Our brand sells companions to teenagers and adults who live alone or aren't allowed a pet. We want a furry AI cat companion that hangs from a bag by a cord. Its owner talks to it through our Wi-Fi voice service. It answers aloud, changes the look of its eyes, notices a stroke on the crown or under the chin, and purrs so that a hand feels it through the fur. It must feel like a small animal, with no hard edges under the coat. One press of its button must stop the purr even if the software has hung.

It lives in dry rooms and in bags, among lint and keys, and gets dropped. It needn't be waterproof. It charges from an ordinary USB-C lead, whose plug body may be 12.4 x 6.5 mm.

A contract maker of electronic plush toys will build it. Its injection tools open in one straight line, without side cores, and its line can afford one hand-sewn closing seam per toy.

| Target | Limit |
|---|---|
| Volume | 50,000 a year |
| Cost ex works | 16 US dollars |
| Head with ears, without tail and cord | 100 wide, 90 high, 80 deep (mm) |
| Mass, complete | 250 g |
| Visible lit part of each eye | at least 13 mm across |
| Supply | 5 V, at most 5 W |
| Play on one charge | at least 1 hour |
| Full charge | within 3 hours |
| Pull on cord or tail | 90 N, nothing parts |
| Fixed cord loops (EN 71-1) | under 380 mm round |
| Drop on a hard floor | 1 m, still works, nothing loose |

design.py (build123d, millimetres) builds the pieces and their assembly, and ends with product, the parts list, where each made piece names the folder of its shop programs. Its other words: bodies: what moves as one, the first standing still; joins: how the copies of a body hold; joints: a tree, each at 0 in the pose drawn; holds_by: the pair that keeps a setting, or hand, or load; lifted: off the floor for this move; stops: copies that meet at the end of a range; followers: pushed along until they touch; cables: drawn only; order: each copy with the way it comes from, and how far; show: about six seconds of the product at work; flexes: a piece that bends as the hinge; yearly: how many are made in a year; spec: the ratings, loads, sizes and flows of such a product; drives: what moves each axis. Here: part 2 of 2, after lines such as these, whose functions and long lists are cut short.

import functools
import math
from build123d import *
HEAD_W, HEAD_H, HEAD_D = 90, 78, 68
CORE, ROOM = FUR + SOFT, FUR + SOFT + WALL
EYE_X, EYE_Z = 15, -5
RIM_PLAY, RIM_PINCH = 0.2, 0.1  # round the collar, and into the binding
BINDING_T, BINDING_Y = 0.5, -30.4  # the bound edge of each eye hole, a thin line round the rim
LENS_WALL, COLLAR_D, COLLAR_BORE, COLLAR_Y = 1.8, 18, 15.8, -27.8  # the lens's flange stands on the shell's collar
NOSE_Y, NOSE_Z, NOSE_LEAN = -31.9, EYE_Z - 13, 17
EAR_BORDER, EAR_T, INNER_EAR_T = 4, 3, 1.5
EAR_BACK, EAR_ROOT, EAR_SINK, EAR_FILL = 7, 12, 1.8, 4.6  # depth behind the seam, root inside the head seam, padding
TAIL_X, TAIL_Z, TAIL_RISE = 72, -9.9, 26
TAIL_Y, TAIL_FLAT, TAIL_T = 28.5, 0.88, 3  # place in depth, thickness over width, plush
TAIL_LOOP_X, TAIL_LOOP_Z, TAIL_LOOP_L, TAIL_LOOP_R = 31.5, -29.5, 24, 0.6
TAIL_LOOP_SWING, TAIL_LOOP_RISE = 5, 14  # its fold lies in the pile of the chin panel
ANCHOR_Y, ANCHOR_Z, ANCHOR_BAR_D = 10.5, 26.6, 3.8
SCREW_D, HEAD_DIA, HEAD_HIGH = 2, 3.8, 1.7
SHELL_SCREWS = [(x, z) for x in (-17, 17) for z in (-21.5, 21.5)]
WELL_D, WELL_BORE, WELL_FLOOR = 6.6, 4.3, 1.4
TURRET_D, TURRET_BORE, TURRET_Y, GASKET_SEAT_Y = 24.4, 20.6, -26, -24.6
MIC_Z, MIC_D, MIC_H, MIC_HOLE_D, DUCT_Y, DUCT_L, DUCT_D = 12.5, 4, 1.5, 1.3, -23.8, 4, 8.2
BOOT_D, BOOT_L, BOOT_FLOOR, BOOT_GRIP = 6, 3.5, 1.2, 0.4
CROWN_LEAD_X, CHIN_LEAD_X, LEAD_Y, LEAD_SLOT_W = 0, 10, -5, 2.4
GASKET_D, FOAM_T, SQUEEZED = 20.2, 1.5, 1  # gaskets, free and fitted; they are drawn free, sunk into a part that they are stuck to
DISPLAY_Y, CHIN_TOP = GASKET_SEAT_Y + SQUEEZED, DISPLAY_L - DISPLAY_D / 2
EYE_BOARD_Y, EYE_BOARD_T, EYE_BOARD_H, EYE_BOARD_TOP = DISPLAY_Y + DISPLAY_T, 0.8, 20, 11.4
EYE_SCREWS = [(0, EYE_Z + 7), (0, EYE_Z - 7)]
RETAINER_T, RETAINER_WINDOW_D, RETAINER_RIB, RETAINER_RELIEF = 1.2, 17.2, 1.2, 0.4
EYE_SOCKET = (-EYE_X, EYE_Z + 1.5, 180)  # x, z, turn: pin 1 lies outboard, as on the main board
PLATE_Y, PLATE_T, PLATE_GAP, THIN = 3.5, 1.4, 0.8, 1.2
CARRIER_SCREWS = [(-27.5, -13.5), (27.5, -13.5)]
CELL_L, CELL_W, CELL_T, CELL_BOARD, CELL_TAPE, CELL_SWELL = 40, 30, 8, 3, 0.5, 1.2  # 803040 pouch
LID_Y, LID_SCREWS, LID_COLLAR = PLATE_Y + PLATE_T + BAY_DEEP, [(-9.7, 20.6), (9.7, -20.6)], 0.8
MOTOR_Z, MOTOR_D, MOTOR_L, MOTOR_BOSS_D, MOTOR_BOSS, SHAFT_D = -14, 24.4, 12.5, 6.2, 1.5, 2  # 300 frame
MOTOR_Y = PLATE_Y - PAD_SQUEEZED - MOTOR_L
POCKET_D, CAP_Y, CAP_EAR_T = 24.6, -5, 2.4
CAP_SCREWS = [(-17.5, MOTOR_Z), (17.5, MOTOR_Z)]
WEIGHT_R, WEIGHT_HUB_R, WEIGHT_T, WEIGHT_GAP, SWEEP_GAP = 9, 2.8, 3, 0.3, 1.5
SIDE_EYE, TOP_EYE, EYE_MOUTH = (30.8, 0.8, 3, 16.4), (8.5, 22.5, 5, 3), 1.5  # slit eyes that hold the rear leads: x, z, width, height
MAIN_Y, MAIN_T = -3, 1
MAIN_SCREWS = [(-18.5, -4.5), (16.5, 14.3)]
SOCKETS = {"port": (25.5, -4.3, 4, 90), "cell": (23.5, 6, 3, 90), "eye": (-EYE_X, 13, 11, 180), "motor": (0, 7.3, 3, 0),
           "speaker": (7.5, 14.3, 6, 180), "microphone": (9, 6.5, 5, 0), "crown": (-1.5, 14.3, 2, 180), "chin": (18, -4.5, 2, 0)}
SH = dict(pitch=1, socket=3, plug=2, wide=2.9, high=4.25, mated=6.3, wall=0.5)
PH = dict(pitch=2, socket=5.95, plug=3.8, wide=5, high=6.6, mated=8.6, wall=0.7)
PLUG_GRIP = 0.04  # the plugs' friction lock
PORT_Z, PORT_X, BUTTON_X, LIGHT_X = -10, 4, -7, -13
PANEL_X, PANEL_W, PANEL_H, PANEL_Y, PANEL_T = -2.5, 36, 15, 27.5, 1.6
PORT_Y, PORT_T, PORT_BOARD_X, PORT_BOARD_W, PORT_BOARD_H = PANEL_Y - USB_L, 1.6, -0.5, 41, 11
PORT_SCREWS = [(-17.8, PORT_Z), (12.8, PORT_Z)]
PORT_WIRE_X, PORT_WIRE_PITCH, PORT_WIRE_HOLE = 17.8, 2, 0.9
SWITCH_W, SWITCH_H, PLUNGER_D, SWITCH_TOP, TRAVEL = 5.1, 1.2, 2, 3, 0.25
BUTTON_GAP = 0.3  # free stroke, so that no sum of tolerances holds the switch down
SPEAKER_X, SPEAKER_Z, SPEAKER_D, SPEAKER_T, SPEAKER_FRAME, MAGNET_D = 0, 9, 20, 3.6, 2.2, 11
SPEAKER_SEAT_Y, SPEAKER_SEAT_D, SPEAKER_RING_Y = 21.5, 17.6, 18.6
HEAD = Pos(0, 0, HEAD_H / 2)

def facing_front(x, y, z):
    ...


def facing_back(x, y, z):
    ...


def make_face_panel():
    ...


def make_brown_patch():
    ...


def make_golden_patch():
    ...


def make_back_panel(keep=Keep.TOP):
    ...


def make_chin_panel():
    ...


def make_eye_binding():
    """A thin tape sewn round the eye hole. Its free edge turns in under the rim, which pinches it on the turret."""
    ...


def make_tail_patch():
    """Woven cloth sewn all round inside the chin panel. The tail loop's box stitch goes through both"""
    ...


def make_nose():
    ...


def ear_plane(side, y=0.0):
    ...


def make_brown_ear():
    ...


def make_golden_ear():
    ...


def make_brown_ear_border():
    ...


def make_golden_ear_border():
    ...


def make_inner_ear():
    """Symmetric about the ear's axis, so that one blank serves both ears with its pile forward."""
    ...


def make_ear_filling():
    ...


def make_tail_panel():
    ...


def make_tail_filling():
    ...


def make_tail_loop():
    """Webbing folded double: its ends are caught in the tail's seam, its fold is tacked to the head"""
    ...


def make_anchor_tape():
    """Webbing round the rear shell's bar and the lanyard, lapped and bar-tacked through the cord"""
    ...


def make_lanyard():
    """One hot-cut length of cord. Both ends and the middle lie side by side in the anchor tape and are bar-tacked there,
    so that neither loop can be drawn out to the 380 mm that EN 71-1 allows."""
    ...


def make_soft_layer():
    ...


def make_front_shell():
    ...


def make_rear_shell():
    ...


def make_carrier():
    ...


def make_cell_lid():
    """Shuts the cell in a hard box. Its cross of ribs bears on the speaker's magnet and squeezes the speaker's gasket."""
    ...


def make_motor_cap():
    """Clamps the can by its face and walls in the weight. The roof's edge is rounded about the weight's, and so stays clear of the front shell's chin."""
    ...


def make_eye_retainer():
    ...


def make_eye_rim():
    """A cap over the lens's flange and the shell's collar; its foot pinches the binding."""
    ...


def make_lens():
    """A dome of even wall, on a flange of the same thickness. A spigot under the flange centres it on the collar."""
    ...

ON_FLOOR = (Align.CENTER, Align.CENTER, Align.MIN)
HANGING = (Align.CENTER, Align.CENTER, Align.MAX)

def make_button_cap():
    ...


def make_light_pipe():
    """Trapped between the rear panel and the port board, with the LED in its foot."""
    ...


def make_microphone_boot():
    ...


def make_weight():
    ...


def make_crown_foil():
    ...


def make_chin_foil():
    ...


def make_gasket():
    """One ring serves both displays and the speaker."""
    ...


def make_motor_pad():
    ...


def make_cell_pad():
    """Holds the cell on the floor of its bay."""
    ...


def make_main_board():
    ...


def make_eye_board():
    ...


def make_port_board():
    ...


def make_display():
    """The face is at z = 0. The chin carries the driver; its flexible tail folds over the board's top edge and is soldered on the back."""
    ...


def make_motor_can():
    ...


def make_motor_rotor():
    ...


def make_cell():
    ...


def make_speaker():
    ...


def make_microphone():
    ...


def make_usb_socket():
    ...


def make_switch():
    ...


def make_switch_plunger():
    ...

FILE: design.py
def keyway(ways, kind, grip=0.0):
    """The plug's section: two corner ribs key it."""
    long, wide = (ways - 1) * kind["pitch"] + kind["plug"], kind["wide"] - 2 * kind["wall"]
    with BuildSketch() as section:
        Rectangle(long + grip, wide + grip)
        with Locations((-long / 2, wide / 2), (long / 2, wide / 2)):
            Rectangle(kind["wall"] * 2, kind["wall"] * 2, mode=Mode.SUBTRACT)
    return section.sketch


def make_socket(ways, kind=SH):
    with BuildPart() as socket:
        Box((ways - 1) * kind["pitch"] + kind["socket"], kind["wide"], kind["high"], align=ON_FLOOR)
        extrude(Pos(0, 0, kind["high"]) * keyway(ways, kind), amount=1.3 - kind["high"], mode=Mode.SUBTRACT)
    return socket.part


def make_plug(ways, kind=SH):
    with BuildPart() as plug:
        extrude(Pos(0, 0, kind["mated"]) * keyway(ways, kind, PLUG_GRIP), amount=1.3 - kind["mated"])
        with Locations((0, 0, kind["mated"])):
            Box((ways - 1) * kind["pitch"] + kind["plug"] + kind["wall"], kind["wide"] - 0.1, 1, align=HANGING)
    return plug.part


def make_screw(length):
    with BuildPart() as screw:
        Cylinder(HEAD_DIA / 2, HEAD_HIGH, align=ON_FLOOR)
        fillet(screw.edges().group_by(Axis.Z)[-1], 0.8)
        with BuildSketch(Plane.XY.offset(HEAD_HIGH)):
            Rectangle(2, 0.5)
            Rectangle(0.5, 2)
        extrude(amount=-1, mode=Mode.SUBTRACT)
        Cylinder(SCREW_D / 2, length - 0.8 * SCREW_D, align=HANGING)
        with Locations((0, 0, -length)):
            Cone(0.2, SCREW_D / 2, 0.8 * SCREW_D, align=ON_FLOOR)
    return screw.part


def on_main(name):
    x, z, _, turn = SOCKETS[name]
    return facing_front(x, MAIN_Y, z) * Rot(0, 0, turn)


TAIL = HEAD * Pos(TAIL_X, TAIL_Y, TAIL_Z) * Rot(0, -TAIL_RISE, 0)
TAIL_LOOP = HEAD * Pos(TAIL_LOOP_X, TAIL_Y, TAIL_LOOP_Z) * Rot(0, 0, TAIL_LOOP_SWING) * Rot(0, TAIL_LOOP_RISE, 0)
EYE_BACK_Y = EYE_BOARD_Y + EYE_BOARD_T
CELL_Y = PLATE_Y + PLATE_T + CELL_TAPE
SPEAKER_Y = SPEAKER_SEAT_Y - SQUEEZED
EYES = (-EYE_X, EYE_X)

if __name__ == "__main__":
    inner_ear, ear_filling, tail_panel, rim, lens, gasket, display = (make_inner_ear(), make_ear_filling(), make_tail_panel(), make_eye_rim(), make_lens(), make_gasket(), make_display())
    binding, socket_2, plug_2, socket_11, plug_11 = make_eye_binding(), make_socket(2), make_plug(2), make_socket(11), make_plug(11)
    screw, long_screw = make_screw(6), make_screw(8)
    on_eye_board = facing_back(EYE_SOCKET[0], EYE_BACK_Y, EYE_SOCKET[1]) * Rot(0, 0, EYE_SOCKET[2])
    assembly = Compound(children=[
        HEAD * make_front_shell(),  # Front shell-1
        HEAD * make_rear_shell(),  # Rear shell-1
        HEAD * make_carrier(),  # Carrier-1
        HEAD * make_soft_layer(),  # Soft layer-1
        HEAD * make_face_panel(),  # Face panel-1
        HEAD * make_brown_patch(),  # Brown patch-1
        HEAD * make_golden_patch(),  # Golden patch-1
        HEAD * make_back_panel(),  # Back panel-1
        HEAD * make_chin_panel(),  # Chin panel-1
        facing_front(0, NOSE_Y, NOSE_Z) * Rot(NOSE_LEAN, 0, 0) * make_nose(),  # Nose-1
        HEAD * make_brown_ear(),  # Brown ear-1
        HEAD * make_golden_ear(),  # Golden ear-1
        HEAD * make_brown_ear_border(),  # Brown ear border-1
        HEAD * make_golden_ear_border(),  # Golden ear border-1
        *[HEAD * Plane(ear_plane(side, EAR_T - EAR_BORDER)).location * inner_ear for side in (-1, 1)],  # Inner ear
        *[HEAD * Pos(0, EAR_T - EAR_BORDER + EAR_FILL / 2, 0) * Rot(0, 0, turn) * ear_filling for turn in (180, 0)],  # Ear filling
        *[TAIL * Rot(turn, 0, 0) * tail_panel for turn in (180, 0)],  # Tail panel
        TAIL * make_tail_filling(),  # Tail filling-1
        TAIL_LOOP * make_tail_loop(),  # Tail loop-1
        HEAD * make_tail_patch(),  # Tail patch-1
        HEAD * Plane.YZ.shift_origin((0, ANCHOR_Y, ANCHOR_Z)).location * make_anchor_tape(),  # Anchor tape-1
        HEAD * make_lanyard(),  # Lanyard-1
        *[facing_back(x, TURRET_Y, EYE_Z) * binding for x in EYES],  # Eye binding
        *[facing_front(x, TURRET_Y - BINDING_T + RIM_PINCH, EYE_Z) * Rot(0, 0, turn) * rim for x, turn in zip(EYES, (0, 180))],  # Eye rim
        *[facing_front(x, COLLAR_Y, EYE_Z) * lens for x in EYES],  # Lens
        *[facing_front(x, DISPLAY_Y + FOAM_T - SQUEEZED, EYE_Z) * gasket for x in EYES],  # Gasket
        facing_front(SPEAKER_X, SPEAKER_SEAT_Y, SPEAKER_Z) * gasket,  # Gasket-3
        *[facing_front(x, DISPLAY_Y, EYE_Z) * display for x in EYES],  # Display
        facing_back(0, EYE_BOARD_Y, EYE_Z) * make_eye_board(),  # Eye board-1
        facing_back(0, EYE_BACK_Y, EYE_Z) * make_eye_retainer(),  # Eye retainer-1
        facing_back(0, DUCT_Y, MIC_Z) * make_microphone_boot(),  # Microphone boot-1
        facing_back(0, DUCT_Y + BOOT_FLOOR, MIC_Z) * make_microphone(),  # Microphone-1
        HEAD * make_crown_foil(),  # Crown foil-1
        HEAD * make_chin_foil(),  # Chin foil-1
        facing_front(0, PLATE_Y, MOTOR_Z) * make_motor_pad(),  # Motor pad-1
        facing_front(0, MOTOR_Y, MOTOR_Z) * make_motor_can(),  # Motor can-1
        facing_front(0, MOTOR_Y, MOTOR_Z) * make_motor_rotor(),  # Motor rotor-1
        facing_front(0, MOTOR_Y - MOTOR_BOSS - WEIGHT_GAP, MOTOR_Z) * make_weight(),  # Weight-1
        facing_front(0, CAP_Y, MOTOR_Z) * make_motor_cap(),  # Motor cap-1
        facing_back(0, MAIN_Y, 0) * make_main_board(),  # Main board-1
        facing_back(-CELL_BOARD / 2, PLATE_Y + PLATE_T, 0) * make_cell_pad(),  # Cell pad-1
        facing_back(0, CELL_Y, 0) * make_cell(),  # Cell-1
        facing_back(0, LID_Y, 0) * make_cell_lid(),  # Cell lid-1
        facing_back(SPEAKER_X, SPEAKER_Y, SPEAKER_Z) * make_speaker(),  # Speaker-1
        facing_back(0, PORT_Y - PORT_T, PORT_Z) * make_port_board(),  # Port board-1
        facing_back(PORT_X, PORT_Y, PORT_Z) * make_usb_socket(),  # USB socket-1
        facing_back(BUTTON_X, PORT_Y, PORT_Z) * make_switch(),  # Switch-1
        facing_back(BUTTON_X, PORT_Y, PORT_Z) * make_switch_plunger(),  # Switch plunger-1
        facing_back(BUTTON_X, PANEL_Y - PANEL_T, PORT_Z) * make_button_cap(),  # Button cap-1
        facing_back(LIGHT_X, PANEL_Y - PANEL_T, PORT_Z) * make_light_pipe(),  # Light pipe-1
        *[on_main(name) * socket_2 for name in ("crown", "chin")],  # Two-way socket
        *[on_main(name) * plug_2 for name in ("crown", "chin")],  # Two-way plug
        on_main("motor") * make_socket(3),  # Motor socket-1
        on_main("motor") * make_plug(3),  # Motor plug-1
        on_main("microphone") * make_socket(5),  # Microphone socket-1
        on_main("microphone") * make_plug(5),  # Microphone plug-1
        on_main("speaker") * make_socket(6),  # Speaker socket-1
        on_main("speaker") * make_plug(6),  # Speaker plug-1
        *[place * socket_11 for place in (on_main("eye"), on_eye_board)],  # Eye socket
        *[place * plug_11 for place in (on_main("eye"), on_eye_board)],  # Eye plug
        on_main("port") * make_socket(4),  # Port socket-1
        on_main("port") * make_plug(4),  # Port plug-1
        on_main("cell") * make_socket(3, PH),  # Cell socket-1
        on_main("cell") * make_plug(3, PH),  # Cell plug-1
        *[facing_back(x, EYE_BACK_Y + RETAINER_T, z) * screw for x, z in EYE_SCREWS],  # Screw
        *[facing_front(x, MAIN_Y, z) * screw for x, z in MAIN_SCREWS],  # Screw
        *[facing_front(x, PORT_Y - PORT_T, z) * screw for x, z in PORT_SCREWS],  # Screw
        *[facing_back(x, LID_Y + THIN, z) * screw for x, z in LID_SCREWS],  # Screw
        *[facing_front(x, PLATE_Y, z) * screw for x, z in CARRIER_SCREWS],  # Screw
        *[facing_front(x, CAP_Y - CAP_EAR_T, z) * long_screw for x, z in CAP_SCREWS],  # Long screw
        *[facing_back(x, PLATE_Y + PLATE_T + WELL_FLOOR, z) * long_screw for x, z in SHELL_SCREWS],  # Long screw
    ])


# ---------------------------------------------------------------- the product

def at(x, y, z):
    return [x, y, z + HEAD_H / 2]


def rounded(corners, bend):
    """Points and directions along a way whose corners have that radius."""
    way = [(corners[0], (corners[1] - corners[0]).normalized())]
    for a, b, c in zip(corners, corners[1:], corners[2:]):
        into, out = (b - a).normalized(), (c - b).normalized()
        reach = bend * math.tan(math.radians(into.get_angle(out)) / 2)
        way += [(p, t) for p, t in ((b - into * reach, into), (b + out * reach, out)) if (p - way[-1][0]).length > 0.5]
    last = (corners[-1], (corners[-1] - corners[-2]).normalized())
    return way[:-1] + [last] if (last[0] - way[-1][0]).length < 0.5 else way + [last]


def leads(corners, colours, spread, d=0.7, bend=2.1):
    """Wires side by side, pin 1 first. spread: the step from one wire to the next, or a list with one for each corner."""
    spreads = spread if isinstance(spread, list) else [spread] * len(corners)
    wires = [[Vector(at(*c)) + Vector(step) * (k - (len(colours) - 1) / 2) for c, step in zip(corners, spreads)] for k in range(len(colours))]
    return [{"d": d, "finish": f"{colour} plastic", "through": [["head", [round(v, 2) for v in p], [round(v, 3) for v in t]] for p, t in rounded(wire, bend)]}
            for colour, wire in zip(colours, wires)]


def into_plug(name, y):
    """The last two corners of a lead: in front of its plug on the main board, and the plug's mouth."""
    x, z = SOCKETS[name][:2]
    return [(x, y, z), (x, MAIN_Y - (PH if name == "cell" else SH)["mated"], z)]


def made(folder, material, finish, **more):
    return {"folder": folder, "material": material, "finish": finish, **more}


def bought(name, material, finish, grams, **more):
    return {"bought": name, "material": material, "finish": finish, "grams": grams, **more}


def copies(name, *numbers):
    return [f"{name}-{n}" for n in numbers]


def put(names, way=None, travel=30, **more):
    return {"put": names.split(", ") if isinstance(names, str) else names, **({"from": way, "travel": travel} if way else {}), **more}


FRONT, BACK, UP, DOWN = [0, -1, 0], [0, 1, 0], [0, 0, 1], [0, 0, -1]
WHITE, BROWN, GOLDEN, PINK, IVORY = "#f2f2ef fabric", "#70453a fabric", "#e2a640 fabric", "#ecc6cd fabric", "#f0ede4 plastic"
MOTOR = "DC motor 300 frame 24.4 x 12.5, 3.7 V 0.4 W, 4000 rpm, D-cut shaft, with leads"
SWITCH = "tact switch 5.1 x 5.1 x 3, 1.6 N, 12 V 50 mA"
MAIN_SOCKETS = copies("Two-way socket", 1, 2) + [f"{lead} socket-1" for lead in ("Motor", "Microphone", "Speaker", "Eye", "Port", "Cell")]
MAIN_PLUGS = [name.replace("socket", "plug") for name in MAIN_SOCKETS]
EAR_SIDES = [("Brown", 1, -1), ("Golden", 2, 1)]
BEHIND_LID = LID_Y + THIN + 0.4  # where the port's and the speaker's leads run
TAIL_FOLD = [round(v, 1) for v in (TAIL_LOOP * Pos(4 - TAIL_LOOP_L, 0, 0)).position]
TAIL_ROOT = at(TAIL_LOOP_X - 9, TAIL_Y - 2, TAIL_LOOP_Z)

product = {
    "name": "Furry AI cat companion",
    "yearly": 50000,
    "pieces": {
        "Front shell": made("front_shell", "ABS", IVORY),
        "Rear shell": made("rear_shell", "ABS", IVORY),
        "Carrier": made("carrier", "ABS", IVORY),
        "Cell lid": made("cell_lid", "ABS", IVORY),
        "Motor cap": made("motor_cap", "ABS", IVORY),
        "Eye retainer": made("eye_retainer", "ABS", "black plastic"),
        "Eye rim": made("eye_rim", "ABS", "#e8b9bf plastic"),
        "Lens": made("lens", "PC", "clear"),
        "Button cap": made("button_cap", "ABS", "#d8d8d8 plastic"),
        "Light pipe": made("light_pipe", "PC", "clear"),
        "Soft layer": made("soft_layer", "silicone", "#e9e4d6 rubber"),
        "Microphone boot": made("microphone_boot", "silicone", "black rubber"),
        "Weight": made("weight", "sintered steel", "steel"),
        "Face panel": made("face_panel", "fabric", WHITE),
        "Brown patch": made("brown_patch", "fabric", BROWN),
        "Golden patch": made("golden_patch", "fabric", GOLDEN),
        "Back panel": made("back_panel", "fabric", WHITE),
        "Chin panel": made("chin_panel", "fabric", WHITE),
        "Nose": made("nose", "fabric", "#c98a8e fabric"),
        "Brown ear": made("brown_ear", "fabric", BROWN),
        "Golden ear": made("golden_ear", "fabric", GOLDEN),
        "Brown ear border": made("brown_ear_border", "fabric", BROWN),
        "Golden ear border": made("golden_ear_border", "fabric", GOLDEN),
        "Inner ear": made("inner_ear", "fabric", PINK),
        "Tail panel": made("tail_panel", "fabric", WHITE),
        "Tail loop": made("tail_loop", "fabric", WHITE),
        "Tail patch": made("tail_patch", "fabric", WHITE),
        "Eye binding": made("eye_binding", "fabric", "#d8c5b2 fabric"),
        "Anchor tape": made("anchor_tape", "fabric", WHITE),
        "Crown foil": made("crown_foil", "copper", "copper"),
        "Chin foil": made("chin_foil", "copper", "copper"),
        "Gasket": made("gasket", "foam", "black foam"),
        "Motor pad": made("motor_pad", "foam", "black foam"),
        "Cell pad": made("cell_pad", "foam", "black foam"),
        "Main board": made("main_board", "FR4", "green"),
        "Eye board": made("eye_board", "FR4", "blue"),
        "Port board": made("port_board", "FR4", "green"),
        "Ear filling": bought("polyester fibre filling", "felt", WHITE, 0.1),
        "Tail filling": bought("polyester fibre filling, carded", "felt", WHITE, 2),
        "Lanyard": bought("braided polyester cord 4 mm", "fabric", "#bdb3ae fabric", 7),
        "Display": bought("round IPS LCD display 0.71 inch, 160 x 160, SPI, 3.3 V, with backlight", "glass", "#0a2468 glossy plastic", 1.3),
        "Motor can": bought(MOTOR, "steel DC01", "zinc steel", 20.6),
        "Motor rotor": bought(MOTOR, "stainless steel 420", "steel", 0.4),
        "Cell": bought("lithium polymer cell 803040, 3.7 V 1000 mAh, with protection board, thermistor and leads", "aluminium 3003-H14", "aluminium", 20),
        "Speaker": bought("speaker 20 mm, 8 ohm 1 W, with leads", "steel DC01", "zinc steel", 2.6),
        "Microphone": bought("electret microphone 4 x 1.5, 2 V, with leads", "aluminium 3003-H14", "aluminium", 0.1),
        "USB socket": bought("USB Type-C socket, upright, 5 V 3 A", "stainless steel 304", "steel", 0.5),
        "Switch": bought(SWITCH, "stainless steel 304", "steel", 0.08),
        "Switch plunger": bought(SWITCH, "PA6", "black plastic", 0.01),
        "Two-way socket": bought("JST SH header BM02B-SRSS-TB, 1 A", "PA6", IVORY, 0.06),
        "Two-way plug": bought("JST SH plug SHR-02V-S, 1 A", "PBT-GF30", "white plastic", 0.04),
        "Motor socket": bought("JST SH header BM03B-SRSS-TB, 1 A", "PA6", IVORY, 0.08),
        "Motor plug": bought("JST SH plug SHR-03V-S, 1 A", "PBT-GF30", "white plastic", 0.05),
        "Microphone socket": bought("JST SH header BM05B-SRSS-TB, 1 A", "PA6", IVORY, 0.11),
        "Microphone plug": bought("JST SH plug SHR-05V-S, 1 A", "PBT-GF30", "white plastic", 0.07),
        "Speaker socket": bought("JST SH header BM06B-SRSS-TB, 1 A", "PA6", IVORY, 0.13),
        "Speaker plug": bought("JST SH plug SHR-06V-S, 1 A", "PBT-GF30", "white plastic", 0.08),
        "Eye socket": bought("JST SH header BM11B-SRSS-TB, 1 A", "PA6", IVORY, 0.2),
        "Eye plug": bought("JST SH plug SHR-11V-S, 1 A", "PBT-GF30", "white plastic", 0.15),
        "Port socket": bought("JST SH header BM04B-SRSS-TB, 1 A", "PA6", IVORY, 0.1),
        "Port plug": bought("JST SH plug SHR-04V-S, 1 A", "PBT-GF30", "white plastic", 0.06),
        "Cell socket": bought("JST PH header B3B-PH-SM4-TB, 2 A", "PA6", IVORY, 0.4),
        "Cell plug": bought("JST PH plug PHR-3, 2 A", "PA6", "white plastic", 0.2),
        "Screw": {"bought": "TAPPING 2x6"},
        "Long screw": {"bought": "TAPPING 2x8"},
    },
    "bodies": {"head": [], "rotor": ["Motor rotor-1", "Weight-1"], "button": ["Button cap-1"], "plunger": ["Switch plunger-1"],
               "tail loop": ["Tail loop-1"], "tail": ["Tail panel-1", "Tail panel-2", "Tail filling-1"]},
    "joins": [
        ["Weight-1", "Motor rotor-1", "glue"], ["Motor can-1", "Carrier-1", "press"], ["Microphone boot-1", "Front shell-1", "press"], ["Microphone-1", "Microphone boot-1", "press"],
        *[[part, "Front shell-1", "glue"] for part in copies("Eye rim", 1, 2) + copies("Lens", 1, 2)],  # cemented on the collars
        *[join for n in (1, 2) for join in ([f"Eye binding-{n}", "Face panel-1", "sew"], [f"Eye binding-{n}", "Front shell-1", "glue"], [f"Eye rim-{n}", f"Lens-{n}", "glue"])],
        ["Back panel-1", "Rear shell-1", "glue"], ["Chin panel-1", "Rear shell-1", "glue"],  # the backing round the bezel
        *[[f"Display-{n}", "Eye board-1", "glue"] for n in (1, 2)], *[[f"Gasket-{n}", f"Display-{n}", "glue"] for n in (1, 2)],
        ["Gasket-3", "Rear shell-1", "glue"], ["Speaker-1", "Gasket-3", "glue"], ["Motor pad-1", "Carrier-1", "glue"],
        ["Cell pad-1", "Carrier-1", "glue"], ["Cell-1", "Cell pad-1", "glue"], ["Crown foil-1", "Front shell-1", "glue"], ["Chin foil-1", "Front shell-1", "glue"],
        *[[socket, "Main board-1", "solder"] for socket in MAIN_SOCKETS], ["Eye socket-2", "Eye board-1", "solder"],
        ["USB socket-1", "Port board-1", "solder"], ["Switch-1", "Port board-1", "solder"],
        *[[plug, socket, "press"] for plug, socket in zip(MAIN_PLUGS + ["Eye plug-2"], MAIN_SOCKETS + ["Eye socket-2"])],  # friction locks that part by hand
        ["Nose-1", "Face panel-1", "sew"], ["Back panel-1", "Face panel-1", "sew"], ["Chin panel-1", "Face panel-1", "sew"], ["Chin panel-1", "Back panel-1", "sew"],
        *[[a, b, "sew"] for colour, n, _ in EAR_SIDES for a, b in (
            (f"{colour} patch-1", "Face panel-1"), (f"{colour} patch-1", "Back panel-1"), (f"{colour} ear-1", "Back panel-1"), (f"{colour} ear border-1", f"{colour} ear-1"),
            (f"{colour} ear border-1", f"{colour} patch-1"), (f"Inner ear-{n}", f"{colour} ear border-1"))],
        ["Tail panel-1", "Tail panel-2", "sew"], ["Tail patch-1", "Chin panel-1", "sew"], ["Tail loop-1", "Chin panel-1", "sew"],
        ["Tail loop-1", "Tail panel-1", "sew"], ["Tail loop-1", "Tail panel-2", "sew"],
        # The tape is a closed loop round the rear shell's bar, which takes the pull; a bar tack goes through the tape and each of the cord's three passes
        ["Anchor tape-1", "Back panel-1", "sew"], ["Lanyard-1", "Anchor tape-1", "sew"],
    ],
    "joints": [
        {"name": "purr", "type": "hinge", "on": "head", "moves": "rotor", "at": at(0, MOTOR_Y, MOTOR_Z), "axis": BACK},
        # The switch's dome sends the cap back as far as its free stroke, in which it floats
        {"name": "button", "type": "slide", "on": "head", "moves": "button", "at": at(BUTTON_X, PANEL_Y, PORT_Z), "axis": FRONT, "range": [0, BUTTON_GAP + TRAVEL], "holds_by": "hand"},
        {"name": "switch", "type": "slide", "on": "head", "moves": "plunger", "at": at(BUTTON_X, PORT_Y, PORT_Z), "axis": FRONT, "range": [0, TRAVEL], "holds_by": ["Switch-1", "Switch plunger-1"]},
        {"name": "tail hang", "type": "hinge", "on": "head", "moves": "tail loop", "at": TAIL_FOLD, "axis": BACK, "range": [0, 180], "flexes": "Chin panel-1", "holds_by": "hand", "lifted": True},
        {"name": "tail", "type": "hinge", "on": "tail loop", "moves": "tail", "at": TAIL_ROOT, "axis": UP, "range": [0, 130], "flexes": "Tail loop-1", "holds_by": "hand"},
    ],
    "followers": [{"joint": "switch", "between": ["Switch plunger-1", "Button cap-1"], "toward": -1}],
    "stops": [{"joint": "button", "at": 0, "between": ["Button cap-1", "Rear shell-1"]}],
    "drives": [{"joint": "purr", "by": ["Motor can-1", "Motor rotor-1"], "rated": 0.0003, "peak": 0.0015, "speed": 4000 * 6, "brake": False}],
    # Rails
    #   VBUS  5 V, 1 A from the USB socket, through a 1.1 A resettable fuse and the port lead to the charger (0.6 A). The controller senses it and blocks play.
    #         A TVS array beside the socket clamps its supply contacts and both CC contacts to the shell.
    #   VBAT  3.7 to 4.2 V, 1.2 A peak from the protected cell, by the cell lead (plus, minus, thermistor).
    #   VSYS  VBAT behind the latch transistor: amplifier, motor and regulator. The button closes the latch; held for 3 s it
    #         makes the controller drop it.
    #   3V3   0.6 A from the regulator: radio module, displays, touch chips, accelerometer, reset timer, motor flip-flop and, behind two RC stages, the microphone's bias.
    # Stop, without the firmware
    #   A D flip-flop drives the motor transistor's gate. Any press of the button clears it through a Schottky diode, and only a fresh
    #   edge from the controller sets it again. Its data input has a pull-down, so that a stray edge at a restart reads as off.
    #   Held for 7.5 s, the button makes the reset timer stop the
    #   module and empty the latch's hold capacitor, so that all is off when the finger lifts.
    # Loads and inputs
    #   motor 0.1 A, 0.35 A stalled: low-side transistor with flyback diode, 3-way plug. Speaker 0.45 A peak: class-D amplifier,
    #   6-way plug. Displays: SPI by the 11-way ribbon. Microphone: the module's audio input, 5-way plug.
    #   Crown and chin foils: one touch chip, one wire and a 2-way plug each. Button and charge light: port lead, 4-way plug.
    # The rear leads lie in the carrier's slit eyes. The eye, microphone and foil leads have a fold of 30 mm or more, so that the
    # front shell can stand open beside the chassis. Soldered ends have a bead of adhesive for relief, which isn't drawn
    "cables": [
        *leads([(-EYE_X, y, z) for y, z in ((EYE_BACK_Y + SH["mated"], EYE_SOCKET[1]), (-6.2, EYE_SOCKET[1]), (-6.2, 0.6), (-15.5, 0.6), (-15.5, 4.7), (-5, 4.7), (-5, 8.8), (-17, 8.8))]
               + into_plug("eye", -17), ["red", "black", "green", "orange", "yellow", "white", "blue", "brown", "purple", "grey", "white"], (SH["pitch"], 0, 0), 0.6, 2),
        *leads([(CELL_L / 2 + CELL_BOARD / 2, CELL_Y + 3.5, 6), (31, CELL_Y + 3.5, 6), (31, -15.3, 6), *into_plug("cell", -15.3)], ["red", "black", "yellow"], (0, 0, PH["pitch"]), 1, 3.5),
        *leads([(PORT_WIRE_X, PORT_Y - PORT_T, PORT_Z), (PORT_WIRE_X, BEHIND_LID, PORT_Z), (26, BEHIND_LID, -4.3), (31, 10, -4.3), (31, -13, -4.3), *into_plug("port", -13)],
               ["red", "black", "white", "orange"], [(0, 0, PORT_WIRE_PITCH)] * 2 + [(0, 0, SH["pitch"])] * 5),
        *leads([(0, MOTOR_Y + MOTOR_L - 2, MOTOR_Z + MOTOR_D / 2 + 0.8), (0, MOTOR_Y + MOTOR_L - 2, 1.7), (0, -13, 1.7), *into_plug("motor", -13)], ["red", "black"], (-2 * SH["pitch"], 0, 0), 0.7, 2.6),
        *leads([(5.5, SPEAKER_Y - SPEAKER_FRAME, 15), (5.5, BEHIND_LID, 15), (TOP_EYE[0], BEHIND_LID, TOP_EYE[1]), (TOP_EYE[0], -13.5, TOP_EYE[1]), *into_plug("speaker", -13.5)],
               ["red", "black"], (SH["pitch"], 0, 0)),
        *leads([(0, DUCT_Y + BOOT_FLOOR + MIC_H, MIC_Z), (0, -17.5, MIC_Z), (3.5, -17.5, 20), (3.5, -11.5, 20), (4, -11.5, 1.5), (5.5, -16.3, 1.5), *into_plug("microphone", -16.3)],
               ["red", "black"], [(-SH["pitch"], 0, 0)] * 6 + [(-2 * SH["pitch"], 0, 0)] * 2, 0.6, 2),
        *leads([(CROWN_LEAD_X, LEAD_Y, HEAD_H / 2 - CORE - 0.05), (CROWN_LEAD_X, LEAD_Y, 26), (CROWN_LEAD_X, -15, 23), (-12, -15, 23), (-12, -5, 23), (-3, -5, 19.5), (-1.5, -14, 19),
                *into_plug("crown", -14)], ["purple"], (0, 0, 0), 0.6, 2),
        *leads([(CHIN_LEAD_X, LEAD_Y, 0.55 + CORE - HEAD_H / 2), (CHIN_LEAD_X, LEAD_Y, -27), (11.5, -13, -23), (15, -13.5, -13), (29, -13.5, -13), (29, -5.5, -13), (22.5, -8, -10.5),
                (18, -14, -10), *into_plug("chin", -14)], ["orange"], (0, 0, 0), 0.6, 2),
    ],

    "order": [  # built up in the rear shell, so that every socket of the main board looks out of the open half
        put("Rear shell-1"), put("Anchor tape-1", in_place="threaded"),  # the tape's ends stay open until the cord is laid in
        put("Light pipe-1", FRONT, 40), put("Button cap-1, Gasket-3", FRONT, 40), put("Speaker-1", FRONT, 40),
        {"group": "port board", "steps": [put("Port board-1"), put("USB socket-1", BACK, 10), put("Switch-1, Switch plunger-1", BACK, 10)]},
        put("@port board", FRONT, 40), put("Screw-5, Screw-6", FRONT, 40),
        {"group": "chassis", "steps": [
            put("Carrier-1"), put("Motor pad-1", FRONT),
            {"group": "motor", "steps": [put("Motor can-1, Motor rotor-1"), put("Weight-1", FRONT, 10)]},
            put("@motor", FRONT), put("Motor cap-1", FRONT), put("Long screw-1, Long screw-2", FRONT),
            {"group": "main board", "steps": [put("Main board-1"), put(MAIN_SOCKETS, FRONT, 10)]},
            put("@main board", FRONT), put("Screw-3, Screw-4", FRONT), put("Motor plug-1", FRONT),
            put("Cell pad-1", BACK), put("Cell-1", BACK), put("Cell lid-1", BACK), put("Screw-7, Screw-8", BACK)]},
        put("@chassis", FRONT, 45), put("Screw-9, Screw-10", FRONT), put("Port plug-1, Speaker plug-1", FRONT),
        {"group": "front", "steps": [
            put("Front shell-1"), put("Lens-1, Lens-2", FRONT, 15),
            put("Crown foil-1", UP), put("Chin foil-1", DOWN),  # with their leads soldered on; joint and lead drop into the rim's open slot
            # The displays are taped on flat, and their tails folded over and soldered afterwards; here they come with the tails folded
            {"group": "eyes", "steps": [put("Eye board-1"), put("Eye socket-2", BACK), put("Display-1, Display-2", UP), put("Gasket-1, Gasket-2", FRONT)]},
            put("@eyes", BACK, 45), put("Eye retainer-1", BACK, 45), put("Screw-1, Screw-2", BACK, 45), put("Eye plug-2", BACK, 45),
            {"group": "microphone", "steps": [put("Microphone boot-1"), put("Microphone-1", BACK, 10)]},
            put("@microphone", BACK, 45)]},
        put("Eye plug-1, Microphone plug-1, Two-way plug-1, Two-way plug-2", FRONT), put("Cell plug-1", FRONT),  # the front shell stands open beside the chassis
        put("@front", FRONT, 45),
        put(copies("Long screw", 3, 4, 5, 6), BACK, 40),
        put("Soft layer-1", FRONT, 70),
        # The cover is sewn inside out, turned, pulled on whole and closed by ladder stitch; here its panels come one by one
        {"group": "face", "steps": [
            put("Face panel-1"), put("Eye binding-1, Eye binding-2", BACK, 40), put("Brown patch-1, Golden patch-1", FRONT, 50), put("Nose-1", FRONT, 10),
            *[step for colour, n, side in EAR_SIDES for step in (
                {"group": f"{colour} ear", "steps": [put(f"{colour} ear-1"), put(f"Ear filling-{n}", FRONT, 15), put(f"{colour} ear border-1", FRONT, 15), put(f"Inner ear-{n}", FRONT, 15)]},
                put(f"@{colour} ear", [side, 0, 1]))]]},
        put("@face", FRONT, 50),
        {"group": "chin", "steps": [  # the tail's box stitch is sewn while the needle reaches both sides of the panel
            put("Chin panel-1"), put("Tail patch-1", FRONT, 40),
            {"group": "tail", "steps": [put("Tail panel-1"), put("Tail filling-1", BACK, 50), put("Tail loop-1", BACK, 50), put("Tail panel-2", BACK, 50)]},
            put("@tail", BACK, 50)]},
        put("Back panel-1", BACK, 50), put("@chin", BACK, 50),
        put("Eye rim-1, Eye rim-2", FRONT, 15),  # each with its flat toward the nose
        put("Lanyard-1", in_place="threaded"),  # laid in the open tape, which is then lapped and bar-tacked
    ],
    "show": [
        {"move": {"button": BUTTON_GAP + TRAVEL}, "seconds": 0.6}, {"light": True, "seconds": 0.4}, {"move": {"button": 0}, "seconds": 0.3},
        {"move": {"purr": 1440, "tail": 70}, "seconds": 1.3, "steady": True}, {"move": {"purr": 2880, "tail": 10}, "seconds": 1.2, "steady": True},
        {"move": {"purr": 4320, "tail": 70}, "seconds": 1.2, "steady": True}, {"move": {"purr": 5760, "tail": 0}, "seconds": 1.3, "steady": True},
    ],
    "spec": {"grams": 200, "volts": 5, "watts": 5, "loads": [{"on": "Rear shell-1", "newtons": 90, "way": UP, "at": at(0, ANCHOR_Y, ANCHOR_Z)}]},
}
